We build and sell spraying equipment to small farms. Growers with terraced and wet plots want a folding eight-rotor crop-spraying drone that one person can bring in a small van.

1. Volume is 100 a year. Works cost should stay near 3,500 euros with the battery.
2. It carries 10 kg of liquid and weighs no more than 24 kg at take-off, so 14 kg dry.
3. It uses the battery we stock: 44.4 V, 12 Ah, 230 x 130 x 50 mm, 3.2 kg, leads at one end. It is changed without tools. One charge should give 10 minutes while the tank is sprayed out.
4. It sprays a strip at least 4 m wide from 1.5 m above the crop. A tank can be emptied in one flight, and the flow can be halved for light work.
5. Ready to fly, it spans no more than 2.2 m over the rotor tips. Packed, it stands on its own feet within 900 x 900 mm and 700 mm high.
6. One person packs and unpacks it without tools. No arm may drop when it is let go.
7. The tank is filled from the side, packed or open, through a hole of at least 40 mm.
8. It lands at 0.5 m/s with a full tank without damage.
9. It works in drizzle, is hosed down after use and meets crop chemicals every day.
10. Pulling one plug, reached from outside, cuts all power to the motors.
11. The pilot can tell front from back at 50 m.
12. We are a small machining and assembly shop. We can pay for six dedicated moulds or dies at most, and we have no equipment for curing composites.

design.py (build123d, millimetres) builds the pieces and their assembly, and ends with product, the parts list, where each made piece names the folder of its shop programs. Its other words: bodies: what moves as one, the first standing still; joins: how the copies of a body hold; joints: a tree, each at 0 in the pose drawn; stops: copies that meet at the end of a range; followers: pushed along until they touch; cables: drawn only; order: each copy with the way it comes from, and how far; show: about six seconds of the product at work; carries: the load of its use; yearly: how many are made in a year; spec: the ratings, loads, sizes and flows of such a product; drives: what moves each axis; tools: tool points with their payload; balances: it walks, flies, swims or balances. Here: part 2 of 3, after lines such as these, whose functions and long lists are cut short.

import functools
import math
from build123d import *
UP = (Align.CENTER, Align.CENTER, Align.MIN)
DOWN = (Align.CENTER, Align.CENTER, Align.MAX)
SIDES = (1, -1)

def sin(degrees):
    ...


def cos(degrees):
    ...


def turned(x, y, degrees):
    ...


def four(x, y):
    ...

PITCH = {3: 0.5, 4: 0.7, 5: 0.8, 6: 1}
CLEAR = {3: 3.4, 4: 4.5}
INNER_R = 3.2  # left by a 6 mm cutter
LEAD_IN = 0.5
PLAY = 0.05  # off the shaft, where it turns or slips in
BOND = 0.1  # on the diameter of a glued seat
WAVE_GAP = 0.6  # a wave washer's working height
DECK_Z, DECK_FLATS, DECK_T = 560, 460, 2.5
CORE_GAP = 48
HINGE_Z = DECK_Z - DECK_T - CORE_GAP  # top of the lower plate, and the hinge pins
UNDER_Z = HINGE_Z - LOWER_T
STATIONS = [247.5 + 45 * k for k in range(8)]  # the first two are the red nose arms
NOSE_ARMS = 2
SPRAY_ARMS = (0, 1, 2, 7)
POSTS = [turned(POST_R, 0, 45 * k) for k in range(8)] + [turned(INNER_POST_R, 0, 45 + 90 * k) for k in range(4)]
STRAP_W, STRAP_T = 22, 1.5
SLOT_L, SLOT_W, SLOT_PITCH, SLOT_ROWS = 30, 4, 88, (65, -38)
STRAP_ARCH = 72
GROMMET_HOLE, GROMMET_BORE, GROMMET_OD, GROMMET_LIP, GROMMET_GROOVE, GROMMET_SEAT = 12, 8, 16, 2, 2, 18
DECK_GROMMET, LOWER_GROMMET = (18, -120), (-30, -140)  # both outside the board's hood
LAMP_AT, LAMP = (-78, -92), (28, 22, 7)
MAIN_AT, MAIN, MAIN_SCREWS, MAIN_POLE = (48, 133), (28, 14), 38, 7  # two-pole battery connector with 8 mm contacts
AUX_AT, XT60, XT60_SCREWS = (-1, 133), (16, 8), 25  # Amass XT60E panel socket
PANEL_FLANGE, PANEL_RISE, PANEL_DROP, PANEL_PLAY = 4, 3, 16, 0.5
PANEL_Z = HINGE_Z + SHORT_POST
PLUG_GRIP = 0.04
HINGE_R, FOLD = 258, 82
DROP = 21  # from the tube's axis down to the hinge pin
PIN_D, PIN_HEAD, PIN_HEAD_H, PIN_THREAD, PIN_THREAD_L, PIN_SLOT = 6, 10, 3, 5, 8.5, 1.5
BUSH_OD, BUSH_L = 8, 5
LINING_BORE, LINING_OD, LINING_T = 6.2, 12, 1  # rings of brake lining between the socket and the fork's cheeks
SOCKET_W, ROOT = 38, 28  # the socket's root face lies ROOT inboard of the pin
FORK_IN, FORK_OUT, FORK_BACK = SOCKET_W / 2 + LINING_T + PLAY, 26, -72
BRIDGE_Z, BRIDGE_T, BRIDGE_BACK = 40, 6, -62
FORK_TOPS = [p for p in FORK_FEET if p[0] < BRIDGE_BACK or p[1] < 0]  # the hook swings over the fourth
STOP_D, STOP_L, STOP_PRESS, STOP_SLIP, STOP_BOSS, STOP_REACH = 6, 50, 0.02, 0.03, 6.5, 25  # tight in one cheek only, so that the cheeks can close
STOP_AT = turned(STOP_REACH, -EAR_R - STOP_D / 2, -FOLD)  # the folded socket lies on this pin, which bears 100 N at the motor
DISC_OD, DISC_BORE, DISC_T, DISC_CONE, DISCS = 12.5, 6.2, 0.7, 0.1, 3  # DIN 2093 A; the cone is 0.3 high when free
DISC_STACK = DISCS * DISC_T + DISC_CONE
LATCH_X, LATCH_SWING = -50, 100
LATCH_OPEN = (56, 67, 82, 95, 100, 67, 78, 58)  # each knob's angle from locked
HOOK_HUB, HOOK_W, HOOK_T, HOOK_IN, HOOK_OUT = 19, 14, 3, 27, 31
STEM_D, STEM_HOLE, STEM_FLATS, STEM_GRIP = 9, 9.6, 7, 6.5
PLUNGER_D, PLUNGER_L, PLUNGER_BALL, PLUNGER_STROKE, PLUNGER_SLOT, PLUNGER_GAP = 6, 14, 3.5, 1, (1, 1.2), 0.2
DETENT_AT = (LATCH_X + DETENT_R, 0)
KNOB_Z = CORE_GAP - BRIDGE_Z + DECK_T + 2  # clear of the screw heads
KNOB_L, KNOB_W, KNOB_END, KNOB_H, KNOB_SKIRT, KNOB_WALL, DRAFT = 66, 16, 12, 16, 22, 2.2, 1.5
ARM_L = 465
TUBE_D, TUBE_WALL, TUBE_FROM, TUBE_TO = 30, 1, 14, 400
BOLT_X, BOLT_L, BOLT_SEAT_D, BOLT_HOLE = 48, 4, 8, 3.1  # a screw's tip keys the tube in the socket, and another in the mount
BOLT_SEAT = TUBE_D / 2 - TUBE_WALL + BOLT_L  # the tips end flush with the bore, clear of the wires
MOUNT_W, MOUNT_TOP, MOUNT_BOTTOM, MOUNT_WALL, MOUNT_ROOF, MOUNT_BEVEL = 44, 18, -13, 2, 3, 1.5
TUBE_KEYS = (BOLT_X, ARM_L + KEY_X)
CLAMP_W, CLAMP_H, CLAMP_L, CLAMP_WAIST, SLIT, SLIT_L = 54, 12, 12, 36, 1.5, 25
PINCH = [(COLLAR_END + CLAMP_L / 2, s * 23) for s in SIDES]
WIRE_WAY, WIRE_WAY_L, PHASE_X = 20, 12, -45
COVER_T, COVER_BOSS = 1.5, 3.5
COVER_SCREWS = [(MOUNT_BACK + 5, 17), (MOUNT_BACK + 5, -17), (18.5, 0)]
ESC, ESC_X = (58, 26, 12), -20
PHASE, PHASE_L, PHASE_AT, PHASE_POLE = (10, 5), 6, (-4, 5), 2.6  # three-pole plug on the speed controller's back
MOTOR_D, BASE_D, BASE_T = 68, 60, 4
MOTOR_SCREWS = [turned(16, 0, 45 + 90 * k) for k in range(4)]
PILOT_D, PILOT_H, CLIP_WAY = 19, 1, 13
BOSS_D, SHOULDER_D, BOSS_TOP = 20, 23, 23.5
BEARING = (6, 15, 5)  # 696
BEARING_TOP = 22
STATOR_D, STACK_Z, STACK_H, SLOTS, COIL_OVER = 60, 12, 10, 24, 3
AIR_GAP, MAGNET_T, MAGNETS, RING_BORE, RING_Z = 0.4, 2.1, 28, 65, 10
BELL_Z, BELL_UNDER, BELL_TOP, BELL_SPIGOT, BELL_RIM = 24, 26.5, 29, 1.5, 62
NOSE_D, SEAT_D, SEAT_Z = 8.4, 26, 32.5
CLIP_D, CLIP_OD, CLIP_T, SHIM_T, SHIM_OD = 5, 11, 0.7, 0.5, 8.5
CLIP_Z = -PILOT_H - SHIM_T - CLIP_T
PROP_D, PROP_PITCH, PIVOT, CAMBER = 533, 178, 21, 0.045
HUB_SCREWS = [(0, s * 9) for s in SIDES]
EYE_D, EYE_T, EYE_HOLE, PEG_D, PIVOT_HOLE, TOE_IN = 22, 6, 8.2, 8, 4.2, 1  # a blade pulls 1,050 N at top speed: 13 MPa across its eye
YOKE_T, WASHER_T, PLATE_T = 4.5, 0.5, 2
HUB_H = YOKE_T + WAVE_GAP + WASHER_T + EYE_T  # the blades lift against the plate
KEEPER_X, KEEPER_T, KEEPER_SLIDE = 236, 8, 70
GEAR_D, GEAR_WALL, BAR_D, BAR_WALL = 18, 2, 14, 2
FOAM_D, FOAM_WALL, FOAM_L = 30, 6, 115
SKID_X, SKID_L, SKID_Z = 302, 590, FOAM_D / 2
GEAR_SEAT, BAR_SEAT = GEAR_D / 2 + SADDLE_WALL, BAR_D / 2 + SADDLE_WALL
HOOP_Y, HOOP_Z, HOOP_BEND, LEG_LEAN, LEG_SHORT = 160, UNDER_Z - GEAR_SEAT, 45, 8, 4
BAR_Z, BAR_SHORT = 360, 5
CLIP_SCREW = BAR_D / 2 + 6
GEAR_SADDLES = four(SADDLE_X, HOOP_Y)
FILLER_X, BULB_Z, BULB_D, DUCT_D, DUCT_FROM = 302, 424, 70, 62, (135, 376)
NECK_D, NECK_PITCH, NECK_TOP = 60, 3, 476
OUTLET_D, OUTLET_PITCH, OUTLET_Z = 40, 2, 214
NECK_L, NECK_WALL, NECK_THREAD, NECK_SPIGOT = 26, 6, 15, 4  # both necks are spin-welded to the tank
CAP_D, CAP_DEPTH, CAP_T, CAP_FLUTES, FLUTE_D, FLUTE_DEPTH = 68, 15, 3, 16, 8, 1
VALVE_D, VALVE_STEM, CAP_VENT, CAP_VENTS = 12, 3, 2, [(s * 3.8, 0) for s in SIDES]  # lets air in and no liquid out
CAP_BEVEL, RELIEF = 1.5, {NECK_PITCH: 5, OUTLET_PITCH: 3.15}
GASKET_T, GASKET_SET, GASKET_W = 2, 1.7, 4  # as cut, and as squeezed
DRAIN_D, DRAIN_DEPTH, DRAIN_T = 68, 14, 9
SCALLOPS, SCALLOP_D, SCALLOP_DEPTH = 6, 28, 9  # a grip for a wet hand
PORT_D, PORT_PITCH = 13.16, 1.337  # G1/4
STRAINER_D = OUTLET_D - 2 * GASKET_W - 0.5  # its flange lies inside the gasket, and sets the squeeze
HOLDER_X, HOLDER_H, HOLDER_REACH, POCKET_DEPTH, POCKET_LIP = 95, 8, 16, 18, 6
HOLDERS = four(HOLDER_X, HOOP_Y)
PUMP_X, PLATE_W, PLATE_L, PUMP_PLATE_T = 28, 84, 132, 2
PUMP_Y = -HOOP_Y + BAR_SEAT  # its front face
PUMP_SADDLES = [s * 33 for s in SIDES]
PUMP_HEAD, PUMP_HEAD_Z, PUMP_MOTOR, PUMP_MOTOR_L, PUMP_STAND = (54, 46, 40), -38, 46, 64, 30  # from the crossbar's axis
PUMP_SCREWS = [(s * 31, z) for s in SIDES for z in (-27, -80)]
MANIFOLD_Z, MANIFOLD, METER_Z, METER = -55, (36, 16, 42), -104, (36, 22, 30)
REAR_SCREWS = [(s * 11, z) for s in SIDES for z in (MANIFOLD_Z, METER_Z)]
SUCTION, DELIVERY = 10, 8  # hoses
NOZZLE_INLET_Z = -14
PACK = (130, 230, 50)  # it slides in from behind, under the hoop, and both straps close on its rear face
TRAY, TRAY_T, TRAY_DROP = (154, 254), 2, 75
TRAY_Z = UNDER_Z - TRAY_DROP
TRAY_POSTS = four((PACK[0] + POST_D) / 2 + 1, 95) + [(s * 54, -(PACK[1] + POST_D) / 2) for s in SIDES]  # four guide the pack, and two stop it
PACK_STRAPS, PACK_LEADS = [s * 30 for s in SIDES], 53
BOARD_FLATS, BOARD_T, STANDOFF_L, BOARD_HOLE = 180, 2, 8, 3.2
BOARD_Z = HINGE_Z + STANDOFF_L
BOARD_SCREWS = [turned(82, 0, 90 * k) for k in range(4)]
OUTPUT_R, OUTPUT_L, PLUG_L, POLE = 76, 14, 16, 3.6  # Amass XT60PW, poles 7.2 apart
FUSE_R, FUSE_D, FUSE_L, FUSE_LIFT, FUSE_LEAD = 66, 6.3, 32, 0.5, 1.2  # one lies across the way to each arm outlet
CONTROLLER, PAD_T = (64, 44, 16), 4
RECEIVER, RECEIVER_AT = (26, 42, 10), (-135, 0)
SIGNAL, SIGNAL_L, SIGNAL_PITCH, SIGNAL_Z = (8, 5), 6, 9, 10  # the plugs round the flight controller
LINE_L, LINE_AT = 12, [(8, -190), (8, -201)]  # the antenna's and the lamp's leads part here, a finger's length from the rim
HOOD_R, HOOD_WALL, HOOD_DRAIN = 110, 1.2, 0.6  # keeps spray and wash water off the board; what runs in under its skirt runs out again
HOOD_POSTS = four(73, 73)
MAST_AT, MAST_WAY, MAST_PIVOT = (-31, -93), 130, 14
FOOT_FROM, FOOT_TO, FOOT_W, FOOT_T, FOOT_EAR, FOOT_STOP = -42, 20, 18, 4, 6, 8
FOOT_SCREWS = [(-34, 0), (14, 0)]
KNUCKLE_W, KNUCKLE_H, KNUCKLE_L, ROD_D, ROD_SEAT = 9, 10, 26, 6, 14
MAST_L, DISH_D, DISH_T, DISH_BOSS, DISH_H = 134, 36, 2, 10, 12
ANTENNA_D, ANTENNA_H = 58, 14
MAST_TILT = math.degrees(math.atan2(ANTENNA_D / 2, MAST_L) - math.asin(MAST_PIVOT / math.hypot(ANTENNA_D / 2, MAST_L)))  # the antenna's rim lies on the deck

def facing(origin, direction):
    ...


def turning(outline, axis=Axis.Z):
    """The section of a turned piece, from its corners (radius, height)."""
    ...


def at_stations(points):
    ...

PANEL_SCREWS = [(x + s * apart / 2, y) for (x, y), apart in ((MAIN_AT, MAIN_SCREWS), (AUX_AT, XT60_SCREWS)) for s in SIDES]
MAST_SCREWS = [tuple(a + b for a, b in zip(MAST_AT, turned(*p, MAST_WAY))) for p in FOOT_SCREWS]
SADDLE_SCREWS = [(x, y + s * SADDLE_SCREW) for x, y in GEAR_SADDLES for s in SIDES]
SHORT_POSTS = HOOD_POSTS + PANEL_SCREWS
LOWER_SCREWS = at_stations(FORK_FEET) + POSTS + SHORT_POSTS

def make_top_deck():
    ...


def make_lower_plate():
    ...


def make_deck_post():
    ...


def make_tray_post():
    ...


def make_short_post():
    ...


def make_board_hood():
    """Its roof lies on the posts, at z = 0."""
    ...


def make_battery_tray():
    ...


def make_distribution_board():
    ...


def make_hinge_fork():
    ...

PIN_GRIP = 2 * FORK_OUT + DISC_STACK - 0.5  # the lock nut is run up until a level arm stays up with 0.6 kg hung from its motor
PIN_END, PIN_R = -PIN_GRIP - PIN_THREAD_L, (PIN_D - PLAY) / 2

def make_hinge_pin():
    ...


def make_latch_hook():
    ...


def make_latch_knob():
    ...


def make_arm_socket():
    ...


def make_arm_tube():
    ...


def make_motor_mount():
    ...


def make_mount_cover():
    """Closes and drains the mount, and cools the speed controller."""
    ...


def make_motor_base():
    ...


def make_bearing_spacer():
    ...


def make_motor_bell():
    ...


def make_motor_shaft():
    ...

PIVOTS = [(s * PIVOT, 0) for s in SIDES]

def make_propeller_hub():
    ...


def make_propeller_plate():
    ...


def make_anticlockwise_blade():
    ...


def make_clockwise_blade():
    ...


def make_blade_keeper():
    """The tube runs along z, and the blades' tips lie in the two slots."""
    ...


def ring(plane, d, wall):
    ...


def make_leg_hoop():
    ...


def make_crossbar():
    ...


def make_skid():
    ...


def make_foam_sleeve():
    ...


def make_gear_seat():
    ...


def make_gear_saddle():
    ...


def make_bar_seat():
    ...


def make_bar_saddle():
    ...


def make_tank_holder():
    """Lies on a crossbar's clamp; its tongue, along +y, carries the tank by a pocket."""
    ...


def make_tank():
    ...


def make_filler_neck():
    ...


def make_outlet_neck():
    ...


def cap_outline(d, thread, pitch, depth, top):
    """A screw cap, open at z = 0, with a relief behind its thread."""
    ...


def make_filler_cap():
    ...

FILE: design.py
def make_outlet_cap():
    with BuildPart() as cap:
        revolve(turning(cap_outline(DRAIN_D, OUTLET_D, OUTLET_PITCH, DRAIN_DEPTH, DRAIN_T)))
        with BuildSketch() as plan:
            Circle(DRAIN_D / 2)
            with PolarLocations((DRAIN_D + SCALLOP_D) / 2 - SCALLOP_DEPTH, SCALLOPS):
                Circle(SCALLOP_D / 2, mode=Mode.SUBTRACT)
            fillet(plan.vertices(), 2)
        extrude(amount=DRAIN_DEPTH + DRAIN_T, mode=Mode.INTERSECT)
        Hole(PORT_D / 2, DRAIN_D)
    return cap.part


def gasket(d):
    with BuildPart() as part:
        extrude(ring(Plane.XY, d, GASKET_W), amount=GASKET_T)
    return part.part


def make_filler_gasket():
    return gasket(NECK_D)


def make_outlet_gasket():
    return gasket(OUTLET_D)


PLATE_TOP = CLIP_SCREW + 5
PUMP_PLATE_HOLES = [(x, s * CLIP_SCREW) for x in PUMP_SADDLES for s in SIDES] + PUMP_SCREWS + REAR_SCREWS


def make_pump_plate():
    with BuildPart() as plate:
        with BuildSketch():
            with Locations((0, PLATE_TOP)):
                RectangleRounded(PLATE_W, PLATE_L, 6, align=(Align.CENTER, Align.MAX))
        extrude(amount=-PUMP_PLATE_T)
        with Locations(*PUMP_PLATE_HOLES):
            Hole(CLEAR[3] / 2)
    return plate.part


# ---------------------------------------------------------------- antenna mast

def make_mast_foot():
    back = -KNUCKLE_H / 2
    top = MAST_PIVOT + FOOT_STOP
    with BuildPart() as foot:
        with BuildSketch(Plane.XZ) as side:  # the sole, and the post that the raised mast stands against
            with BuildLine():
                Polyline((FOOT_FROM, 0), (FOOT_TO, 0), (FOOT_TO, FOOT_T), (back, FOOT_T), (back, top), (back - 5, top), (back - 20, FOOT_T), (FOOT_FROM, FOOT_T), close=True)
            make_face()
            fillet([v for v in side.vertices() if v.Y == FOOT_T and FOOT_FROM < v.X < FOOT_TO], INNER_R)
        extrude(amount=FOOT_W / 2, both=True)
        with BuildSketch(Plane.XZ.offset(-FOOT_W / 2)) as ear:
            with BuildLine():
                Polyline((0, top), (back - 1, top), (back - 1, 0), (FOOT_TO, 0), (FOOT_TO, FOOT_T), (FOOT_STOP, FOOT_T), (FOOT_STOP, MAST_PIVOT))
                RadiusArc((FOOT_STOP, MAST_PIVOT), (0, top), -FOOT_STOP)
            make_face()
            fillet([v for v in ear.vertices() if (v.X, v.Y) == (FOOT_STOP, FOOT_T)], INNER_R)
        extrude(amount=FOOT_EAR)
        with Locations(facing((0, FOOT_W / 2, MAST_PIVOT), (0, 1, 0))):
            Hole(4 / 2, FOOT_EAR)
        with Locations(*FOOT_SCREWS):
            Hole(3 / 2, FOOT_T)
    return foot.part


def make_mast_knuckle():
    with BuildPart() as knuckle:
        with BuildSketch():
            Circle(KNUCKLE_H / 2)
            Rectangle(KNUCKLE_L, KNUCKLE_H, align=(Align.MIN, Align.CENTER))
        extrude(amount=KNUCKLE_W / 2, both=True)
        Hole(PIVOT_HOLE / 2)
        with Locations(facing((KNUCKLE_L, 0, 0), (1, 0, 0))):
            Hole((ROD_D + BOND) / 2, ROD_SEAT)
    return knuckle.part


ROD_FROM = KNUCKLE_L - ROD_SEAT
ROD_L = MAST_L - DISH_T - ROD_FROM
DISH_OUTLINE = [(0, 0), (DISH_D / 2, 0), (DISH_D / 2, -DISH_T), (DISH_BOSS / 2, -DISH_T), (DISH_BOSS / 2, LEAD_IN - DISH_H), (DISH_BOSS / 2 - LEAD_IN, -DISH_H), (0, -DISH_H)]


def make_mast_rod():
    with BuildPart() as rod:
        Cylinder(ROD_D / 2, ROD_L, align=UP)
    return rod.part


def make_mast_dish():
    with BuildPart() as dish:
        revolve(turning(DISH_OUTLINE))
        Hole((ROD_D + BOND) / 2, 2 * DISH_H)
    return dish.part


# ---------------------------------------------------------------- bought parts

def make_screw(d, length):
    """ISO 7380 button head."""
    head, high = 1.9 * d, 0.55 * d
    with BuildPart() as screw:
        with BuildSketch(Plane.XZ):
            with BuildLine():
                Polyline((0.38 * d, high), (0, high), (0, -length), (d / 2, -length), (d / 2, 0), (head / 2, 0), (head / 2, 0.15 * high))
                ThreePointArc((head / 2, 0.15 * high), (0.7 * d, 0.66 * high), (0.38 * d, high))
            make_face()
        revolve()
        with BuildSketch(Plane.XY.offset(high)):
            RegularPolygon({3: 2, 4: 2.5}[d] / 2, 6, major_radius=False)
        extrude(amount=-0.6 * high, mode=Mode.SUBTRACT)
    return screw.part


def make_lock_nut(d):
    """ISO 10511."""
    flats, body, high = {3: (5.5, 2.4, 4), 5: (8, 4.7, 6.2)}[d]
    with BuildPart() as nut:
        with BuildSketch():
            RegularPolygon(flats / 2, 6, major_radius=False)
        extrude(amount=body)
        Cylinder(0.46 * flats, high, align=UP)
        Hole(d / 2)
    return nut.part


def make_mast_nut():
    """ISO 4032 M4; it locks the mast's screw, once that has set the friction."""
    with BuildPart() as nut:
        with BuildSketch():
            RegularPolygon(7 / 2, 6, major_radius=False)
            Circle(4 / 2, mode=Mode.SUBTRACT)
        extrude(amount=3.2)
    return nut.part


def make_ring(bore, outside, high):
    """A washer, shim or bearing ring."""
    with BuildPart() as part:
        Cylinder(outside / 2, high, align=UP)
        Hole(bore / 2)
    return part.part


WAVE_BORE, WAVE_OD, WAVE_T = 8.2, 14, 0.15


def make_wave_washer():
    """Three waves, at working height; it is 1.08 high when free."""
    swell = (WAVE_GAP - WAVE_T) / 2
    rims = [Edge.make_spline([(*turned(d / 2, 0, a), swell + swell * cos(3 * a)) for a in range(0, 360, 10)], periodic=True) for d in (WAVE_BORE, WAVE_OD)]
    with BuildPart() as washer:
        extrude(Face.make_surface_from_curves(*rims), amount=WAVE_T, dir=(0, 0, 1))
    return washer.part


def make_disc_spring():
    """At working height."""
    with BuildPart() as disc:
        revolve(turning([(DISC_OD / 2, 0), (DISC_OD / 2, DISC_T), (DISC_BORE / 2, DISC_T + DISC_CONE), (DISC_BORE / 2, DISC_CONE)]))
    return disc.part


def make_plunger_body():
    """Its nose lies on z = 0."""
    r = PLUNGER_BALL / 2
    lip = 0.12 * r
    with BuildPart() as body:
        Cylinder(PLUNGER_D / 2, PLUNGER_L, align=DOWN)
        chamfer(body.edges().filter_by(GeomType.CIRCLE), 0.08 * PLUNGER_D)
        Hole(math.sqrt(r ** 2 - (r - PLUNGER_STROKE - lip) ** 2) + 0.02, lip)  # rolled in, to keep the ball
        with Locations((0, 0, -lip)):  # room for the spring
            Hole(r + PLAY, 0.6 * PLUNGER_L)
        with Locations((0, 0, -PLUNGER_L)):
            Box(2 * PLUNGER_D, *PLUNGER_SLOT, align=UP, mode=Mode.SUBTRACT)
    return body.part


def make_plunger_ball():
    with BuildPart() as ball:
        with Locations((0, 0, PLUNGER_STROKE - PLUNGER_BALL / 2)):
            Sphere(PLUNGER_BALL / 2)
    return ball.part


def make_e_clip():
    with BuildPart() as clip:
        add(make_ring(CLIP_D, CLIP_OD, CLIP_T))
        Box(CLIP_OD, 0.82 * CLIP_D, 3 * CLIP_T, align=(Align.MIN, Align.CENTER, Align.CENTER), mode=Mode.SUBTRACT)
    return clip.part


def make_stop_pin():
    with BuildPart() as pin:
        Cylinder(STOP_D / 2, STOP_L, align=UP)
        chamfer(pin.edges().filter_by(GeomType.CIRCLE), 0.4)
    return pin.part


def make_hinge_bush():
    with BuildPart() as bush:
        Cylinder(BUSH_OD / 2, BUSH_L, align=DOWN)
        chamfer(bush.faces().sort_by(Axis.Z)[0].edges(), 0.3)
        Hole(PIN_D / 2)
    return bush.part


def make_stator():
    yoke = 19
    with BuildPart() as stator:
        with BuildSketch(Plane.XY.offset(STACK_Z)):
            Circle(STATOR_D / 2)
            Circle(STATOR_D / 2 - 1.2, mode=Mode.SUBTRACT)
            with PolarLocations(STATOR_D / 2, SLOTS, start_angle=180 / SLOTS):
                Rectangle(4, 1.6, mode=Mode.SUBTRACT)
            with PolarLocations((yoke + STATOR_D / 2 - 1) / 2, SLOTS):
                Rectangle(STATOR_D / 2 - yoke, 2.4)
            Circle(yoke)
            Circle(BOSS_D / 2, mode=Mode.SUBTRACT)
            with PolarLocations(14.5, 6):
                Circle(2.2, mode=Mode.SUBTRACT)
        extrude(amount=STACK_H)
        with Locations((0, 0, STACK_Z + STACK_H / 2)):
            with PolarLocations(24, SLOTS):  # the coils
                Box(8, 4.8, STACK_H + 2 * COIL_OVER)
    return stator.part


def make_magnet_ring():
    with BuildPart() as rotor:
        extrude(ring(Plane.XY.offset(RING_Z), MOTOR_D, (MOTOR_D - RING_BORE) / 2), amount=BELL_Z - RING_Z)
        with Locations((0, 0, STACK_Z)):
            with PolarLocations(STATOR_D / 2 + AIR_GAP, MAGNETS):
                Box(MAGNET_T + 0.2, 5.6, STACK_H, align=(Align.MIN, Align.CENTER, Align.MIN))
    return rotor.part


def make_case(length, width, high, corner=2):
    """A potted or cased module, standing on z = 0."""
    with BuildPart() as case:
        with BuildSketch():
            RectangleRounded(length, width, corner)
        extrude(amount=high)
        chamfer(case.faces().sort_by(Axis.Z)[-1].edges(), min(corner / 2, high / 4))
    return case.part


def mouth(port, size):
    """The hollow that takes a plug's nose, behind a plane."""
    with BuildPart() as hollow:
        with BuildSketch(port):
            RectangleRounded(size[0] - 2, size[1] - 2, 1)
        extrude(amount=-8)
    return hollow.part


PHASE_PORT = Plane((*PHASE_AT, ESC[2] + PHASE[1] / 2), x_dir=(0, 1, 0), z_dir=(1, 0, 0))
END_PORTS = [(1 if cos(a) > 0 else -1, round(1.5 * sin(a) - 0.5) + 0.5) for a in STATIONS]  # each arm's throttle: side, place in the row
SIDE_PORTS = [(-1, 2), (-1, 1), (-1, -1), (1, 1), (1, -1)]  # antenna, lamp, flow meter, board, receiver
CONTROLLER_PORTS = [*[Plane((s * CONTROLLER[0] / 2, k * SIGNAL_PITCH, SIGNAL_Z), x_dir=(0, 1, 0), z_dir=(s, 0, 0)) for s, k in END_PORTS],
                    *[Plane((k * SIGNAL_PITCH, s * CONTROLLER[1] / 2, SIGNAL_Z), x_dir=(1, 0, 0), z_dir=(0, s, 0)) for s, k in SIDE_PORTS]]


def make_speed_controller():
    with BuildPart() as esc:
        add(make_case(*ESC))
        add(PHASE_PORT * make_socket(PHASE, PHASE[0]))
    return esc.part


def make_flight_controller():
    with BuildPart() as controller:
        add(make_case(*CONTROLLER, 4))
        add([mouth(port, SIGNAL) for port in CONTROLLER_PORTS], mode=Mode.SUBTRACT)
    return controller.part


def make_battery():
    with BuildPart() as pack:
        Box(*PACK, align=UP)
        fillet(pack.edges(), 4)
    return pack.part


def make_battery_strap():
    with BuildPart() as strap:
        with BuildSketch(Plane.YZ):
            with Locations((0, (PACK[2] - TRAY_T) / 2)):
                RectangleRounded(PACK[1] + 2 * STRAP_T, PACK[2] + TRAY_T + 2 * STRAP_T, 1 + STRAP_T)
                RectangleRounded(PACK[1], PACK[2] + TRAY_T, 1, mode=Mode.SUBTRACT)
        extrude(amount=STRAP_W / 2, both=True)
    return strap.part


def make_deck_strap():
    """An empty strap, which stands in an arch over two slots."""
    with BuildPart() as strap:
        with BuildSketch(Plane.XZ):
            for grow, mode in ((STRAP_T / 2, Mode.ADD), (-STRAP_T / 2, Mode.SUBTRACT)):
                r, low, spring = SLOT_PITCH / 2 + grow, -DECK_T - STRAP_T / 2 - grow, STRAP_ARCH - SLOT_PITCH / 2
                with BuildLine():
                    Polyline((r, spring), (r, low), (-r, low), (-r, spring))
                    ThreePointArc((-r, spring), (0, spring + r), (r, spring))
                make_face(mode=mode)
        extrude(amount=STRAP_W / 2, both=True)
    return strap.part


def make_grommet():
    with BuildPart() as grommet:
        with Locations((0, 0, GROMMET_LIP / 2), (0, 0, -GROMMET_GROOVE - GROMMET_LIP / 2)):
            Cylinder(GROMMET_OD / 2, GROMMET_LIP)
        fillet(grommet.edges().filter_by(GeomType.CIRCLE), 0.4 * GROMMET_LIP)
        Cylinder(GROMMET_HOLE / 2, GROMMET_GROOVE, align=DOWN)
        Hole(GROMMET_BORE / 2)
    return grommet.part


def make_standoff():
    flats = 5.5
    with BuildPart() as standoff:
        Cylinder(0.59 * flats, STANDOFF_L, align=UP)
        chamfer(standoff.edges().filter_by(GeomType.CIRCLE), 0.08 * flats)
        with BuildSketch():
            RegularPolygon(flats / 2, 6, major_radius=False, rotation=30)
        extrude(amount=STANDOFF_L, mode=Mode.INTERSECT)
        Hole(3 / 2)
    return standoff.part


def make_arm_fuse():
    """A ceramic cartridge along y, which stands on its bent leads."""
    with BuildPart() as fuse:
        with Locations((0, 0, FUSE_LIFT + FUSE_D / 2)):
            Cylinder(FUSE_D / 2, FUSE_L, rotation=(90, 0, 0))
        with Locations(*[(0, s * FUSE_L / 2, 0) for s in SIDES]):
            Box(FUSE_LEAD, 2 * FUSE_LEAD, FUSE_LIFT + FUSE_D / 2, align=UP)
    return fuse.part


def make_panel_socket(size, apart):
    """Its flange lies on two posts, at z = 0."""
    top = DECK_Z + PANEL_RISE - PANEL_Z
    with BuildPart() as socket:
        with BuildSketch():
            SlotOverall(apart + 8, size[1] + 3)
        extrude(amount=PANEL_FLANGE)
        with BuildSketch(Plane.XY.offset(-PANEL_DROP)):
            RectangleRounded(*size, 1.5)
        extrude(amount=PANEL_DROP + top)
        add(mouth(Plane.XY.offset(top), size), mode=Mode.SUBTRACT)
        with Locations(*[(s * apart / 2, 0, PANEL_FLANGE) for s in SIDES]):
            Hole(CLEAR[3] / 2, PANEL_FLANGE)
    return socket.part


def make_plug(size, length):
    """The live half, with sunken contacts. The shell stands on z = 0; the nose points down, drawn without its key"""
    with BuildPart() as plug:
        with BuildSketch():
            RectangleRounded(*size, 1.5)
        extrude(amount=length)
        with BuildSketch():
            RectangleRounded(size[0] - 2 + PLUG_GRIP, size[1] - 2 + PLUG_GRIP, 1)
        extrude(amount=-7)
    return plug.part


def make_socket(size, length):
    """The half with the pins. The mouth lies on z = 0 and faces up."""
    with BuildPart() as socket:
        with BuildSketch():
            RectangleRounded(*size, 1.5)
        extrude(amount=-length)
        add(mouth(Plane.XY, size), mode=Mode.SUBTRACT)
    return socket.part


def make_antenna():
    with BuildPart() as antenna:
        Cylinder(ANTENNA_D / 2, ANTENNA_H, align=UP)
        fillet(antenna.faces().sort_by(Axis.Z)[-1].edges(), 7)
    return antenna.part


def make_skid_plug():
    bore = GEAR_D / 2 - GEAR_WALL
    with BuildPart() as plug:
        Cylinder(GEAR_D / 2, 4, align=UP)
        fillet(plug.faces().sort_by(Axis.Z)[-1].edges(), 3)
        Cylinder(bore - 1.2, 11, align=DOWN)
        with Locations(*[(0, 0, -2.4 * k) for k in (1, 2, 3, 4)]):  # ribs, which the tube folds back
            Cylinder(bore + 0.2, 0.8)
        with Locations((0, 0, 2.5)):  # cored into the head
            Hole(bore - 2.4, 14)
    return plug.part


def make_strainer():
    with BuildPart() as strainer:
        Cylinder(STRAINER_D / 2, GASKET_SET, align=UP)
        Cylinder(12, 22, align=UP)
        Cylinder(11.5, 21.5, align=UP, mode=Mode.SUBTRACT)
        with Locations((0, 0, 11)):
            with PolarLocations(12, 12):  # windows, covered by the mesh
                Box(4, 4, 17, mode=Mode.SUBTRACT)
    return strainer.part


def make_vent_valve():
    """A rubber umbrella under z = 0; its stem snaps through the cap."""
    with BuildPart() as valve:
        Cone(VALVE_STEM, VALVE_D / 2, 1, align=DOWN)
        Cylinder(VALVE_STEM / 2, CAP_T, align=UP)
        with Locations((0, 0, CAP_T)):
            Cone(VALVE_STEM / 2 + 0.5, VALVE_STEM / 2 - 0.5, 1.5, align=UP)
    return valve.part


ELBOW_AXIS, ELBOW_REACH = 16.5, 27


def make_outlet_elbow():
    with BuildPart() as elbow:
        with BuildSketch():
            RegularPolygon(8, 6, major_radius=False)
        extrude(amount=5.5)
        Cylinder(PORT_D / 2, 7, align=DOWN)
        Cylinder(7.5, ELBOW_AXIS, align=UP)
        with Locations(facing((-9, 0, ELBOW_AXIS), (1, 0, 0))):
            Cylinder(9, ELBOW_REACH + 9, align=UP)
        with Locations((0, 0, ELBOW_AXIS)):
            Cylinder(3.5, 2 * ELBOW_AXIS, align=DOWN, mode=Mode.SUBTRACT)
        with Locations(facing((-4.5, 0, ELBOW_AXIS), (1, 0, 0))):
            Cylinder(SUCTION / 2, 2 * ELBOW_REACH, align=UP, mode=Mode.SUBTRACT)
    return elbow.part


PUMP_PORT, PORT_WALL = PUMP_HEAD[0] / 2 + 14, 1.5


def make_pump():
    """In the pump plate's frame: y up, z forward."""
    w, deep, high = PUMP_HEAD
    with BuildPart() as pump:
        with BuildSketch():
            with Locations((0, sum(z for _, z in PUMP_SCREWS) / 4)):
                RectangleRounded(72, 64, 5)
        extrude(amount=5)
        with Locations((0, MANIFOLD_Z, 0)):  # the foot is hollow between its screws
            Box(40, 36, 2.5, align=UP, mode=Mode.SUBTRACT)
        with Locations((0, PUMP_HEAD_Z, PUMP_STAND - 2)):
            head = Box(w, high, deep + 4, mode=Mode.PRIVATE)
        add(head.solid().fillet(7, head.edges().filter_by(Axis.Y)))
        with Locations(facing((0, PUMP_HEAD_Z - high / 2, PUMP_STAND), (0, -1, 0))):
            Cylinder(PUMP_MOTOR / 2, PUMP_MOTOR_L, align=UP)
        fillet(pump.faces().sort_by(Axis.Y)[0].edges(), 4)
        with Locations(*[(x, PUMP_HEAD_Z + high / 2, PUMP_STAND - 2 + z) for x, z in four(19, 17)]):  # the head's screws
            Cylinder(3, 4, rotation=(90, 0, 0))
        for side, d in zip(SIDES, (DELIVERY, SUCTION)):  # push-in ports
            with Locations(facing((side * PUMP_PORT, PUMP_HEAD_Z + 8, PUMP_STAND), (side, 0, 0))):
                Cylinder(d / 2 + PORT_WALL, PUMP_PORT, align=DOWN)
                CounterBoreHole(3, d / 2, PUMP_PORT - w / 2, PUMP_PORT + 1)
        with Locations(facing((0, PUMP_HEAD_Z - 2, PUMP_STAND), (0, -1, 0))):  # crank case and armature
            Cylinder(12, 14, align=UP, mode=Mode.SUBTRACT)
            Cylinder(3.05, high / 2 + PUMP_MOTOR_L, align=UP, mode=Mode.SUBTRACT)
        with Locations(facing((0, PUMP_HEAD_Z - high / 2 - 10, PUMP_STAND), (0, -1, 0))):
            Cylinder(14.3, 40.2, align=UP, mode=Mode.SUBTRACT)
        with Locations(*PUMP_SCREWS):
            Hole(3 / 2, 5)
    return pump.part


def make_pump_rotor():
    with BuildPart() as rotor:
        with Locations(facing((0, PUMP_HEAD_Z - 3, PUMP_STAND), (0, -1, 0))):
            Cylinder(3, PUMP_HEAD[2] / 2 + PUMP_MOTOR_L - 4, align=UP)
        with Locations(facing((1.5, PUMP_HEAD_Z - 5, PUMP_STAND), (0, -1, 0))):  # the eccentric
            Cylinder(9, 8, align=UP)
        with Locations(facing((0, PUMP_HEAD_Z - PUMP_HEAD[2] / 2 - 10.1, PUMP_STAND), (0, -1, 0))):
            Cylinder(14, 40, align=UP)
    return rotor.part


MANIFOLD_PORTS = [(1, -14), (1, 0), (1, 14), (-1, 0), (-1, 14)]  # side, height; the first is the inlet
PORT_L, PORT_BACK = 9, 7


def make_fluid_block(size, ports, d):
    """A manifold or flow meter: it lies behind z = 0, with its push-in ports along x."""
    w, deep, high = size
    with BuildPart() as block:
        with BuildSketch():
            RectangleRounded(w, high, 3)
        extrude(amount=-deep)
        for side, y in ports:
            with Locations(facing((side * (w / 2 + PORT_L), y, PORT_BACK - deep), (side, 0, 0))):
                Cylinder(d / 2 + PORT_WALL, PORT_L, align=DOWN)
                CounterBoreHole(2.5, d / 2, PORT_L, w / 2 + PORT_L)
        with Locations((0, 0, PORT_BACK - deep)):
            Box(6, high - 6, 6, mode=Mode.SUBTRACT)
        with Locations(*[(x, 0) for x, _ in REAR_SCREWS[::2]]):
            Hole(3 / 2, 6)
    return block.part


NOZZLE_FLANGE, NOZZLE_L, NOZZLE_REACH = 4, 30, 22


def make_nozzle_body():
    """Hangs from z = 0; the hose enters from -x, and the drip stop stands out toward +x."""
    with BuildPart() as body:
        with BuildSketch():
            SlotCenterToCenter(2 * COVER_SCREWS[0][1], 9, rotation=90)
        extrude(amount=-NOZZLE_FLANGE)
        with Locations((0, 0, -NOZZLE_FLANGE)):
            Cylinder(8, NOZZLE_L - NOZZLE_FLANGE, align=DOWN)
        with Locations(facing((0, 0, NOZZLE_INLET_Z), (-1, 0, 0))):
            Cylinder(6.5, NOZZLE_REACH, align=UP)
        with Locations(facing((0, 0, NOZZLE_INLET_Z), (1, 0, 0))):
            Cylinder(7.5, NOZZLE_REACH, align=UP)
        with Locations(facing((0, 0, NOZZLE_INLET_Z), (-1, 0, 0))):
            Cylinder(DELIVERY / 2, NOZZLE_REACH, align=UP, mode=Mode.SUBTRACT)
        with Locations((0, 0, NOZZLE_INLET_Z + 2)):
            Cylinder(2.5, NOZZLE_L, align=DOWN, mode=Mode.SUBTRACT)
        with Locations((0, 0, -NOZZLE_L)):
            Cylinder(9.5, 8, align=DOWN)
            with Locations((0, 0, -8)):
                Cone(3, 5, 5, align=DOWN)
            Cylinder(0.5, 14, align=DOWN, mode=Mode.SUBTRACT)
        with Locations(*[(0, y) for _, y in COVER_SCREWS[:2]]):
            Hole(CLEAR[3] / 2, NOZZLE_FLANGE)
    return body.part


HOSE_Z = -TUBE_D / 2 - DELIVERY / 2 - 0.1
HOSE_TIES = (150, 320)
LEAD_BUNDLE, LEAD_TIE_X = 5.4, -50  # the pump's and the flow meter's leads, on the front crossbar


def make_tie(tube, bundle):
    """Drawn round a tube along x, and what lies below it."""
    below = -tube / 2 - bundle / 2 - 0.1
    with BuildPart() as tie:
        with BuildSketch(Plane.YZ):
            for grow, mode in ((1, Mode.ADD), (0, Mode.SUBTRACT)):
                big, small = tube / 2 + grow, bundle / 2 + 0.1 + grow
                lean = math.degrees(math.asin((big - small) / -below))
                upper, lower = turned(big, 0, -lean), (small * cos(lean), below - small * sin(lean))
                with BuildLine():
                    ThreePointArc(upper, (0, big), (-upper[0], upper[1]))
                    Line((-upper[0], upper[1]), (-lower[0], lower[1]))
                    ThreePointArc((-lower[0], lower[1]), (0, below - small), lower)
                    Line(lower, upper)
                make_face(mode=mode)
        extrude(amount=1.8, both=True)
    return tie.part


# ---------------------------------------------------------------- places

FLIP = Rot(180, 0, 0)
WORLD = Location()
HINGES = [Rot(0, 0, a) * Pos(HINGE_R, 0, HINGE_Z) for a in STATIONS]
LATCHES = [h * Pos(LATCH_X, 0, BRIDGE_Z) * Rot(0, 0, a) for h, a in zip(HINGES, LATCH_OPEN)]
PLUNGERS = [h * Pos(*DETENT_AT, CORE_GAP - HOOK_T - PLUNGER_GAP) for h in HINGES]
PINS = [h * Pos(0, FORK_OUT, 0) * Rot(-90, 0, 0) for h in HINGES]
ARMS = [h * Rot(0, FOLD, 0) * Pos(0, 0, DROP) for h in HINGES]
MOUNTS = [a * Pos(ARM_L, 0, 0) for a in ARMS]
MOTORS = [m * Pos(0, 0, MOUNT_TOP) for m in MOUNTS]
ROTORS = [m * Rot(0, 0, 90) for m in MOTORS]
HUBS = [r * Pos(0, 0, SEAT_Z) for r in ROTORS]
BLADES = [[h * Pos(s * PIVOT, 0, HUB_H - EYE_T / 2) * Rot(0, 0, 90 + s * TOE_IN) for s in SIDES] for h in HUBS]
KEEPERS = [a * Location(Plane.YZ.offset(KEEPER_X)) for a in ARMS]
COVERS = [m * Pos(0, 0, MOUNT_BOTTOM - COVER_T) for m in MOUNTS]
ESCS = [m * Pos(ESC_X, 0, MOUNT_BOTTOM) for m in MOUNTS]
PHASE_PLUGS = [e * Location(PHASE_PORT) for e in ESCS]
NOZZLES = [COVERS[k] * Pos(COVER_SCREWS[0][0], 0, 0) for k in SPRAY_ARMS]
OUTPUTS = [Rot(0, 0, a) * Location(Plane((OUTPUT_R + OUTPUT_L, 0, BOARD_Z + BOARD_T + XT60[1] / 2), x_dir=(0, 1, 0), z_dir=(1, 0, 0))) for a in STATIONS]
HOLDER_PLACES = [Pos(x, y, BAR_Z) * Rot(0, 0, 180 if y > 0 else 0) for x, y in HOLDERS]
PUMP_PLACE = Pos(PUMP_X, PUMP_Y, BAR_Z) * Rot(90, 0, 0)
PUMP_BACK = PUMP_PLACE * Pos(0, 0, -PUMP_PLATE_T)
PUMP_CLAMPS = [PUMP_PLACE * Pos(x, 0, BAR_SEAT) * side for side in (FLIP, WORLD) for x in PUMP_SADDLES]
LEAD_TIE = Pos(LEAD_TIE_X, -HOOP_Y, BAR_Z) * FLIP
CAP_PLACE = Pos(FILLER_X, 0, NECK_TOP + GASKET_SET - CAP_DEPTH)
DRAIN_FLOOR = OUTLET_Z - GASKET_SET
ELBOW_PLACE = Pos(0, 0, DRAIN_FLOOR - DRAIN_T) * FLIP
FOOT_PLACE = Pos(*MAST_AT, DECK_Z) * Rot(0, 0, MAST_WAY)
MAST_PLACE = FOOT_PLACE * Pos(0, FOOT_W / 2 - FOOT_EAR - KNUCKLE_W / 2, MAST_PIVOT) * Rot(0, -MAST_TILT, 0)
ALONG_MAST = MAST_PLACE * Rot(0, 90, 0)
ACROSS_MAST = MAST_PLACE * Rot(90, 0, 0)
MAIN_PLUG = Pos(*MAIN_AT, DECK_Z + PANEL_RISE)
PLUG_H = 14
LINK_PLACE = Location(Plane((168, 196, 556), x_dir=(0, -1, 0), z_dir=(-0.4, 0, 1)))  # the battery's plug hangs behind the deck
CONTROLLER_Z = BOARD_Z + BOARD_T + PAD_T
LINE_PLUGS = [Location(Plane((*p, HINGE_Z + SIGNAL[1] / 2), x_dir=(0, 1, 0), z_dir=(-1, 0, 0))) for p in LINE_AT]
SIGNAL_PLUGS = [Pos(0, 0, CONTROLLER_Z) * Location(port) for port in CONTROLLER_PORTS] + LINE_PLUGS
SLEEVE_Y = [k * (SKID_L - FOAM_L) / 2 for k in (-1, 0, 1)]

if __name__ == "__main__":
    screw = functools.cache(make_screw)
    fork, pin, hook, knob, socket, tube, mount, cover = make_hinge_fork(), make_hinge_pin(), make_latch_hook(), make_latch_knob(), make_arm_socket(), make_arm_tube(), make_motor_mount(), make_mount_cover()
    base, spacer, bell, shaft, stator, magnets = make_motor_base(), make_bearing_spacer(), make_motor_bell(), make_motor_shaft(), make_stator(), make_magnet_ring()
    hub, hub_plate, left_blade, right_blade = make_propeller_hub(), make_propeller_plate(), make_anticlockwise_blade(), make_clockwise_blade()
    deck_post, tray_post, hoop, bar, skid, sleeve = make_deck_post(), make_tray_post(), make_leg_hoop(), make_crossbar(), make_skid(), make_foam_sleeve()
    gear_saddle, bar_saddle, holder, skid_plug, standoff, strap = make_gear_saddle(), make_bar_saddle(), make_tank_holder(), make_skid_plug(), make_standoff(), make_battery_strap()
    stop_pin, bush, clip, esc, nozzle, tie = make_stop_pin(), make_hinge_bush(), make_e_clip(), make_speed_controller(), make_nozzle_body(), make_tie(TUBE_D, DELIVERY)
    inner, outer, shim = make_ring(BEARING[0], 8.9, BEARING[2]), make_ring(9.4, *BEARING[1:]), make_ring(BEARING[0], SHIM_OD, SHIM_T)
    wave, blade_shim, plate_nut, hinge_nut = make_wave_washer(), make_ring(WAVE_BORE, WAVE_OD, WASHER_T), make_lock_nut(3), make_lock_nut(PIN_THREAD)
    output, arm_plug, main_plug = make_plug(XT60, OUTPUT_L), make_socket(XT60, PLUG_L), make_plug(MAIN, PLUG_H)
    phase_plug, signal_plug, signal_socket = make_plug(PHASE, PHASE_L), make_plug(SIGNAL, SIGNAL_L), make_socket(SIGNAL, LINE_L)
    grommet, gear_seat, bar_seat, short_post, keeper = make_grommet(), make_gear_seat(), make_bar_seat(), make_short_post(), make_blade_keeper()
    disc, plunger, ball = make_disc_spring(), make_plunger_body(), make_plunger_ball()
    lining, fuse = make_ring(LINING_BORE, LINING_OD, LINING_T), make_arm_fuse()
    bearings = [m * Pos(0, 0, z) for m in MOTORS for z in (BEARING_TOP - BEARING[2], -PILOT_H)]
    assembly = Compound(children=[
        Pos(0, 0, UNDER_Z) * make_lower_plate(),  # Lower plate-1
        Pos(0, 0, DECK_Z - DECK_T) * make_top_deck(),  # Top deck-1
        *[Pos(*p, HINGE_Z) * deck_post for p in POSTS],  # Deck post
        *[Pos(*p, HINGE_Z) * short_post for p in SHORT_POSTS],  # Short post
        *[Pos(*p, DECK_Z) * screw(3, 8) for p in at_stations(FORK_TOPS) + POSTS],  # Deck screw
        *[Pos(*p, UNDER_Z) * FLIP * screw(3, 8) for p in LOWER_SCREWS],  # Lower screw
        *[h * fork for h in HINGES],  # Hinge fork
        *[h * Pos(STOP_AT[0], STOP_L / 2, STOP_AT[1]) * Rot(90, 0, 0) * stop_pin for h in HINGES],  # Stop pin
        *[p * Pos(0, 0, DISC_STACK) * pin for p in PINS],  # Hinge pin
        *[p * Pos(0, 0, k * DISC_T) * disc for p in PINS for k in range(DISCS)],  # Hinge spring
        *[h * Pos(0, -FORK_OUT, 0) * Rot(90, 0, 0) * hinge_nut for h in HINGES],  # Hinge nut
        *[p * hook for p in LATCHES],  # Latch hook
        *[p * wave for p in LATCHES],  # Latch spring
        *[p * plunger for p in PLUNGERS],  # Detent plunger
        *[p * ball for p in PLUNGERS],  # Detent ball
        *[p * Pos(0, 0, KNOB_Z) * knob for p in LATCHES[:NOSE_ARMS]],  # Red knob
        *[p * Pos(0, 0, KNOB_Z) * knob for p in LATCHES[NOSE_ARMS:]],  # Black knob
        *[p * Pos(0, 0, KNOB_Z + STEM_GRIP + KNOB_WALL) * screw(3, 8) for p in LATCHES],  # Knob screw
        *[a * socket for a in ARMS[:NOSE_ARMS]],  # Red socket
        *[a * socket for a in ARMS[NOSE_ARMS:]],  # Black socket

        *[a * Pos(0, s * SOCKET_W / 2, -DROP) * Rot(-90 * s, 0, 0) * bush for a in ARMS for s in SIDES],  # Hinge bush
        *[a * Pos(0, s * SOCKET_W / 2, -DROP) * Rot(-90 * s, 0, 0) * lining for a in ARMS for s in SIDES],  # Hinge lining
        *[a * tube for a in ARMS],  # Arm tube
        *[a * Pos(x, 0, BOLT_SEAT) * screw(3, BOLT_L) for a in ARMS for x in TUBE_KEYS],  # Tube bolt
        *[m * mount for m in MOUNTS[:NOSE_ARMS]],  # Red mount
        *[m * mount for m in MOUNTS[NOSE_ARMS:]],  # Black mount
        *[m * Pos(*p, CLAMP_H / 2) * screw(3, 12) for m in MOUNTS for p in PINCH],  # Pinch screw
        *[c * cover for c in COVERS],  # Mount cover
        *[e * esc for e in ESCS],  # Speed controller
        *[p * phase_plug for p in PHASE_PLUGS],  # Phase plug
        *[c * Pos(*COVER_SCREWS[2]) * FLIP * screw(3, 8) for c in COVERS],  # Cover screw
        *[c * Pos(*p) * FLIP * screw(3, 8) for k, c in enumerate(COVERS) if k not in SPRAY_ARMS for p in COVER_SCREWS[:2]],  # Cover screw
        *[n * nozzle for n in NOZZLES],  # Nozzle
        *[n * Pos(0, y, -NOZZLE_FLANGE) * FLIP * screw(3, 12) for n in NOZZLES for _, y in COVER_SCREWS[:2]],  # Nozzle screw
        *[ARMS[k] * Pos(x, 0, 0) * tie for k in SPRAY_ARMS for x in HOSE_TIES],  # Hose tie
        *[m * base for m in MOTORS],  # Motor base
        *[m * Pos(*p, -MOUNT_ROOF) * FLIP * screw(3, 8) for m in MOTORS for p in MOTOR_SCREWS],  # Motor screw
        *[m * stator for m in MOTORS],  # Stator
        *[b * outer for b in bearings],  # Bearing outer ring
        *[b * inner for b in bearings],  # Bearing inner ring
        *[m * Pos(0, 0, BEARING[2] - PILOT_H) * spacer for m in MOTORS],  # Bearing spacer
        *[r * bell for r in ROTORS],  # Motor bell
        *[r * magnets for r in ROTORS],  # Magnet ring
        *[r * shaft for r in ROTORS],  # Motor shaft
        *[r * Pos(0, 0, CLIP_Z + CLIP_T) * shim for r in ROTORS],  # Shaft shim
        *[r * Pos(0, 0, CLIP_Z) * clip for r in ROTORS],  # Shaft clip
        *[h * hub for h in HUBS],  # Propeller hub
        *[h * Pos(0, 0, HUB_H) * hub_plate for h in HUBS],  # Propeller plate
        *[h * Pos(*p, HUB_H + PLATE_T) * screw(3, 20) for h in HUBS for p in HUB_SCREWS],  # Hub screw
        *[h * Pos(*p, HUB_H + PLATE_T) * screw(4, 12) for h in HUBS for p in PIVOTS],  # Blade screw
        *[h * Pos(*p, YOKE_T + WAVE_GAP) * blade_shim for h in HUBS for p in PIVOTS],  # Blade washer
        *[h * Pos(*p, YOKE_T) * wave for h in HUBS for p in PIVOTS],  # Blade spring
        *[p * left_blade for pair in BLADES[::2] for p in pair],  # Anticlockwise blade
        *[p * right_blade for pair in BLADES[1::2] for p in pair],  # Clockwise blade
        *[p * keeper for p in KEEPERS],  # Blade keeper
        *[Pos(0, -s * HOOP_Y, 0) * hoop for s in SIDES],  # Leg hoop
        *[Pos(0, -s * HOOP_Y, BAR_Z) * bar for s in SIDES],  # Crossbar
        *[Pos(s * SKID_X, 0, SKID_Z) * skid for s in SIDES],  # Skid
        *[Pos(s * SKID_X, y, SKID_Z) * sleeve for s in SIDES for y in SLEEVE_Y],  # Foam sleeve
        *[Location(facing((x, y, SKID_Z), (0, y, 0))) * skid_plug for x, y in four(SKID_X, SKID_L / 2)],  # Skid plug
        *[Pos(*p, HOOP_Z) * gear_seat for p in GEAR_SADDLES],  # Gear seat
        *[Pos(*p, HOOP_Z) * FLIP * gear_saddle for p in GEAR_SADDLES],  # Gear saddle
        *[Pos(*p, HINGE_Z) * screw(4, 25) for p in SADDLE_SCREWS],  # Saddle screw
        WORLD * make_tank(),  # Tank-1
        Pos(FILLER_X, 0, NECK_TOP) * make_filler_neck(),  # Filler neck-1
        Pos(0, 0, OUTLET_Z) * FLIP * make_outlet_neck(),  # Outlet neck-1
        *[p * Pos(0, 0, BAR_SEAT) * holder for p in HOLDER_PLACES],  # Tank holder
        *[p * bar_seat for p in HOLDER_PLACES + PUMP_CLAMPS],  # Bar seat
        *[p * FLIP * bar_saddle for p in HOLDER_PLACES],  # Bar saddle
        *[p * Pos(0, s * CLIP_SCREW, BAR_SEAT + HOLDER_H) * screw(3, 25) for p in HOLDER_PLACES for s in SIDES],  # Holder screw
        CAP_PLACE * make_filler_cap(),  # Filler cap-1
        CAP_PLACE * Pos(0, 0, CAP_DEPTH - GASKET_T) * make_filler_gasket(),  # Filler gasket-1
        CAP_PLACE * Pos(0, 0, CAP_DEPTH) * make_vent_valve(),  # Vent valve-1
        Pos(0, 0, DRAIN_FLOOR) * make_strainer(),  # Strainer-1
        Pos(0, 0, DRAIN_FLOOR) * make_outlet_gasket(),  # Outlet gasket-1
        Pos(0, 0, DRAIN_FLOOR + DRAIN_DEPTH) * FLIP * make_outlet_cap(),  # Outlet cap-1
        ELBOW_PLACE * make_outlet_elbow(),  # Outlet elbow-1
        PUMP_PLACE * make_pump_plate(),  # Pump plate-1
        *[PUMP_PLACE * Pos(*p, 2 * BAR_SEAT) * screw(3, 30) for p in PUMP_PLATE_HOLES[:4]],  # Plate screw
        *[PUMP_BACK * Pos(*p) * FLIP * plate_nut for p in PUMP_PLATE_HOLES[:4]],  # Plate nut
        LEAD_TIE * make_tie(BAR_D, LEAD_BUNDLE),  # Lead tie-1
        PUMP_PLACE * make_pump(),  # Pump-1
        PUMP_PLACE * make_pump_rotor(),  # Pump rotor-1
        *[PUMP_BACK * Pos(*p) * FLIP * screw(3, 6) for p in PUMP_SCREWS],  # Pump screw
        PUMP_BACK * Pos(0, MANIFOLD_Z, 0) * make_fluid_block(MANIFOLD, MANIFOLD_PORTS, DELIVERY),  # Manifold-1
        PUMP_BACK * Pos(0, METER_Z, 0) * make_fluid_block(METER, [(s, 0) for s in SIDES], SUCTION),  # Flow meter-1
        *[PUMP_PLACE * Pos(*p) * screw(3, 6) for p in REAR_SCREWS],  # Fitting screw
        *[Pos(*p, TRAY_Z) * tray_post for p in TRAY_POSTS],  # Tray post
        Pos(0, 0, TRAY_Z - TRAY_T) * make_battery_tray(),  # Battery tray-1
        *[place * screw(3, 8) for p in TRAY_POSTS for place in (Pos(*p, HINGE_Z), Pos(*p, TRAY_Z - TRAY_T) * FLIP)],  # Tray screw
        Pos(0, 0, TRAY_Z) * make_battery(),  # Battery-1
        *[Pos(x, 0, TRAY_Z) * strap for x in PACK_STRAPS],  # Battery strap
        *[Pos(*p, HINGE_Z) * standoff for p in BOARD_SCREWS],  # Standoff
        *[place * screw(3, 6) for p in BOARD_SCREWS for place in (Pos(*p, UNDER_Z) * FLIP, Pos(*p, BOARD_Z + BOARD_T))],  # Board screw
        Pos(0, 0, BOARD_Z) * make_distribution_board(),  # Distribution board-1
        *[p * FLIP * output for p in OUTPUTS],  # Arm outlet
        *[p * FLIP * arm_plug for p in OUTPUTS],  # Arm plug
        *[Rot(0, 0, a) * Pos(FUSE_R, 0, BOARD_Z + BOARD_T) * fuse for a in STATIONS],  # Arm fuse
        Pos(0, 0, BOARD_Z + BOARD_T) * make_case(*CONTROLLER[:2], PAD_T),  # Damping pad-1
        Pos(0, 0, CONTROLLER_Z) * make_flight_controller(),  # Flight controller-1
        *[p * signal_plug for p in SIGNAL_PLUGS],  # Signal plug
        *[p * signal_socket for p in LINE_PLUGS],  # Signal socket
        Pos(0, 0, PANEL_Z) * make_board_hood(),  # Board hood-1
        *[Pos(*p, PANEL_Z + HOOD_WALL) * screw(3, 8) for p in HOOD_POSTS],  # Hood screw
        Pos(*RECEIVER_AT, HINGE_Z) * make_case(*RECEIVER),  # Receiver-1
        Pos(*LAMP_AT, DECK_Z) * Rot(0, 0, MAST_WAY) * make_case(*LAMP, 4),  # Status lamp-1
        *[Pos(*p) * grommet for p in ((*DECK_GROMMET, DECK_Z - DECK_T + GROMMET_GROOVE), (*LOWER_GROMMET, UNDER_Z + GROMMET_GROOVE))],  # Grommet
        *[m * Pos(PHASE_X, 0, GROMMET_GROOVE - MOUNT_ROOF) * grommet for m in MOTORS],  # Grommet
        Pos(*MAIN_AT, PANEL_Z) * make_panel_socket(MAIN, MAIN_SCREWS),  # Main socket-1
        Pos(*AUX_AT, PANEL_Z) * make_panel_socket(XT60, XT60_SCREWS),  # Accessory socket-1
        *[Pos(*p, PANEL_Z + PANEL_FLANGE) * screw(3, 10) for p in PANEL_SCREWS],  # Panel screw
        *[p * main_plug for p in (MAIN_PLUG, LINK_PLACE * FLIP)],  # Main plug
        LINK_PLACE * FLIP * make_socket(MAIN, PLUG_H),  # Battery socket-1
        Pos(-SLOT_PITCH / 2, SLOT_ROWS[0], DECK_Z) * make_deck_strap(),  # Deck strap-1
        FOOT_PLACE * make_mast_foot(),  # Mast foot-1
        *[Pos(*p, DECK_Z - DECK_T) * FLIP * screw(3, 6) for p in MAST_SCREWS],  # Foot screw
        ACROSS_MAST * make_mast_knuckle(),  # Mast knuckle-1
        ACROSS_MAST * Pos(0, 0, KNUCKLE_W / 2) * make_ring(4.3, 9, 0.5),  # Mast spring-1
        ACROSS_MAST * Pos(0, 0, KNUCKLE_W / 2 + WAVE_GAP) * screw(4, 20),  # Mast screw-1
        ACROSS_MAST * Pos(0, 0, -KNUCKLE_W / 2 - FOOT_EAR) * FLIP * make_mast_nut(),  # Mast nut-1
        ALONG_MAST * Pos(0, 0, ROD_FROM) * make_mast_rod(),  # Mast rod-1
        ALONG_MAST * Pos(0, 0, MAST_L) * make_mast_dish(),  # Mast dish-1
        ALONG_MAST * Pos(0, 0, MAST_L) * make_antenna(),  # Antenna-1
    ])

# ---------------------------------------------------------------- the product

X, Y, Z = (1, 0, 0), (0, 1, 0), (0, 0, 1)
BACK, LEFT, BELOW = (-1, 0, 0), (0, -1, 0), (0, 0, -1)
EIGHT = range(len(STATIONS))


def spot(place, *p):
    return [round(v, 3) for v in (place * Pos(*p)).position]


def way(place, direction):
    return [round(v, 5) for v in ((place * Pos(*direction)).position - place.position).normalized()]


def copies(name, count, group=0, first=0):
    """The names of the copies in one of several like groups."""
    return [f"{name}-{first + group * count + i + 1}" for i in range(count)]


def one(name, k):
    return f"{name}-{k + 1}"


def coloured(name, k):
    return one(f"Red {name}", k) if k < NOSE_ARMS else one(f"Black {name}", k - NOSE_ARMS)


def blades(k):
    return copies("Clockwise blade" if k % 2 else "Anticlockwise blade", 2, k // 2)


def cover_screws(k):
    plain = [j for j in EIGHT if j not in SPRAY_ARMS]
    return [one("Cover screw", k)] + (copies("Cover screw", 2, plain.index(k), len(EIGHT)) if k in plain else [])


def spray_parts(k):
    """The nozzle, its screws and the hose's ties, on the arms that have them."""
    if k not in SPRAY_ARMS:
        return [], [], []
    return [copies(name, count, SPRAY_ARMS.index(k)) for name, count in (("Nozzle", 1), ("Nozzle screw", 2), ("Hose tie", 2))]


def made(folder, material, finish, **more):
    return {"folder": folder, "material": material, "finish": finish, **more}


def unit(name, material, finish, grams, **more):
    return {"bought": name, "material": material, "finish": finish, "grams": grams, **more}


def thread(male, d, pitch, start, end):
    return {"male": male, "d": d, "pitch": pitch, "from": list(start), "to": list(end)}


def inserts(places, start, end):
    return [thread(False, 3, PITCH[3], (*p, start), (*p, end)) for p in places]


ALLOY, SOFT_ALLOY, SHEET, LAMINATE, NYLON, STAINLESS = "aluminium 6061-T6", "aluminium 6061-T4", "aluminium 5052-H32", "phenolic laminate", "PA6-GF30", "stainless steel 303"
BLACK, RED, SILVER, CARBON, YELLOW, WHITE = "#1b1b1d anodised", "#c4122e anodised", "aluminium", "#30343b plastic", "#f2b61c plastic", "#eef0ee plastic"
MOTOR_KIT = "frameless outrunner motor 6010, 24 slots, 28 poles, 130 KV, 44.4 V 770 W"
MAIN_UNIT = "two-pole battery connector, 8 mm contacts, 110 A, 180 A peak"
PUMP_UNIT = "diaphragm pump with DC motor 12 V 25 W, 2 L/min, with check valves, 3 bar bypass and push-in ports"
PLUNGER_UNIT = "ball plunger M6 x 14, slot, stainless, 7 to 14 N"
SCREWS = {"M3x6": ["Foot", "Pump", "Fitting", "Board"], "M3x8": ["Deck", "Lower", "Knob", "Cover", "Motor", "Tray", "Hood"], "M3x10": ["Panel"], "M3x12": ["Nozzle", "Pinch"],
          "M3x20": ["Hub"], "M3x25": ["Holder"], "M3x30": ["Plate"], "M4x12": ["Blade"], "M4x20": ["Mast"], "M4x25": ["Saddle"]}

PIECES = {
    "Top deck": made("top_deck", LAMINATE, "#3b414b plastic"),
    "Lower plate": made("lower_plate", LAMINATE, "#1d1e21 plastic"),
    "Battery tray": made("battery_tray", LAMINATE, CARBON),
    "Deck post": made("deck_post", ALLOY, BLACK),
    "Tray post": made("tray_post", ALLOY, BLACK),
    "Short post": made("short_post", ALLOY, BLACK),
    "Board hood": made("board_hood", "ASA", "#1d1e21 plastic"),
    "Hinge fork": made("hinge_fork", ALLOY, BLACK),
    "Hinge pin": made("hinge_pin", STAINLESS, "stainless steel", threads=[thread(True, PIN_THREAD, PITCH[PIN_THREAD], (0, 0, PIN_END), (0, 0, -PIN_GRIP))]),
    "Latch hook": made("latch_hook", ALLOY, BLACK),
    "Red knob": made("latch_knob", NYLON, "#e01236 plastic"),
    "Black knob": made("latch_knob", NYLON, "#131314 plastic"),
    "Red socket": made("arm_socket", ALLOY, RED),
    "Black socket": made("arm_socket", ALLOY, BLACK),
    "Arm tube": made("arm_tube", ALLOY, "#27282a anodised"),
    "Red mount": made("motor_mount", ALLOY, RED),
    "Black mount": made("motor_mount", ALLOY, BLACK),
    "Mount cover": made("mount_cover", SHEET, SILVER),
    "Motor base": made("motor_base", ALLOY, BLACK),
    "Bearing spacer": made("bearing_spacer", ALLOY, SILVER),
    "Motor bell": made("motor_bell", ALLOY, BLACK),
    "Motor shaft": made("motor_shaft", STAINLESS, "stainless steel"),
    "Propeller hub": made("propeller_hub", ALLOY, BLACK),
    "Propeller plate": made("propeller_plate", SHEET, BLACK),
    "Anticlockwise blade": made("anticlockwise_blade", NYLON, "#2a2b2d plastic"),
    "Clockwise blade": made("clockwise_blade", NYLON, "#2a2b2d plastic"),
    "Blade keeper": made("blade_keeper", "foam", "#232325 rubber"),
    "Leg hoop": made("leg_hoop", SOFT_ALLOY, SILVER),
    "Crossbar": made("crossbar", ALLOY, SILVER),
    "Skid": made("skid", ALLOY, SILVER),
    "Foam sleeve": made("foam_sleeve", "foam", "#2b1d20 rubber"),
    "Gear seat": made("gear_seat", ALLOY, SILVER),
    "Bar seat": made("bar_seat", ALLOY, SILVER),
    "Gear saddle": made("gear_saddle", ALLOY, SILVER),
    "Bar saddle": made("bar_saddle", ALLOY, SILVER),
    "Tank holder": made("tank_holder", ALLOY, SILVER),
    "Tank": made("tank", "HDPE", WHITE),
    "Filler neck": made("filler_neck", "HDPE", WHITE, threads=[thread(True, NECK_D, NECK_PITCH, (0, 0, 0), (0, 0, -NECK_THREAD))]),
    "Outlet neck": made("outlet_neck", "HDPE", WHITE, threads=[thread(True, OUTLET_D, OUTLET_PITCH, (0, 0, 0), (0, 0, -NECK_THREAD))]),
    "Filler cap": made("filler_cap", "PP", "#12b5e6 plastic", threads=[thread(False, NECK_D, NECK_PITCH, (0, 0, 0), (0, 0, CAP_DEPTH - RELIEF[NECK_PITCH]))]),
    "Outlet cap": made("outlet_cap", "PP", WHITE, threads=[thread(False, OUTLET_D, OUTLET_PITCH, (0, 0, 0), (0, 0, DRAIN_DEPTH - RELIEF[OUTLET_PITCH])),
                                                           thread(False, PORT_D, PORT_PITCH, (0, 0, DRAIN_DEPTH + DRAIN_T), (0, 0, DRAIN_DEPTH))]),
    "Filler gasket": made("filler_gasket", "rubber EPDM", "black rubber"),
    "Outlet gasket": made("outlet_gasket", "rubber EPDM", "black rubber"),
    "Pump plate": made("pump_plate", SHEET, SILVER),
    "Mast foot": made("mast_foot", ALLOY, BLACK),
    "Mast knuckle": made("mast_knuckle", ALLOY, BLACK),
    "Mast rod": made("mast_rod", ALLOY, SILVER),
    "Mast dish": made("mast_dish", ALLOY, BLACK),
    "Distribution board": made("distribution_board", "FR4", "black plastic"),
    **{f"{name} screw": {"bought": f"ISO7380 {size}", "material": "stainless steel A2", "finish": "stainless steel" if name in ("Hub", "Blade", "Pinch") else "blackened steel"} for size, names in SCREWS.items() for name in names},
    "Tube bolt": {"bought": "ISO7380 M3x4", "material": "stainless steel A2", "finish": "stainless steel"},
    "Plate nut": {"bought": "ISO10511 M3", "material": "stainless steel A2"},
    "Mast nut": {"bought": "ISO4032 M4", "material": "stainless steel A2"},
    "Hinge nut": {"bought": "ISO7040 M5", "material": "stainless steel A2"},
    "Stop pin": unit("hardened dowel pin 6 m6 x 50, stainless C1, ISO 8734", "stainless steel 420, 50 HRC", "stainless steel", 11),
    **{name: unit("wave spring washer 8 x 14 x 0.15, for 8 mm shaft, stainless, 25 N", "stainless spring steel 301", "stainless steel", 0.119, flexible=True) for name in ("Latch spring", "Blade spring")},
    "Hinge spring": unit("disc spring DIN 2093 A, 12.5 x 6.2 x 0.7, stainless, 610 N", "stainless spring steel 301", "stainless steel", 0.51, flexible=True),
    "Detent plunger": unit(PLUNGER_UNIT, STAINLESS, "stainless steel", 2.36, threads=[thread(True, PLUNGER_D, PITCH[PLUNGER_D], (0, 0, -PLUNGER_L), (0, 0, 0))]),
    "Detent ball": unit(PLUNGER_UNIT, "stainless steel 420, 55 HRC", "stainless steel", 0.175),
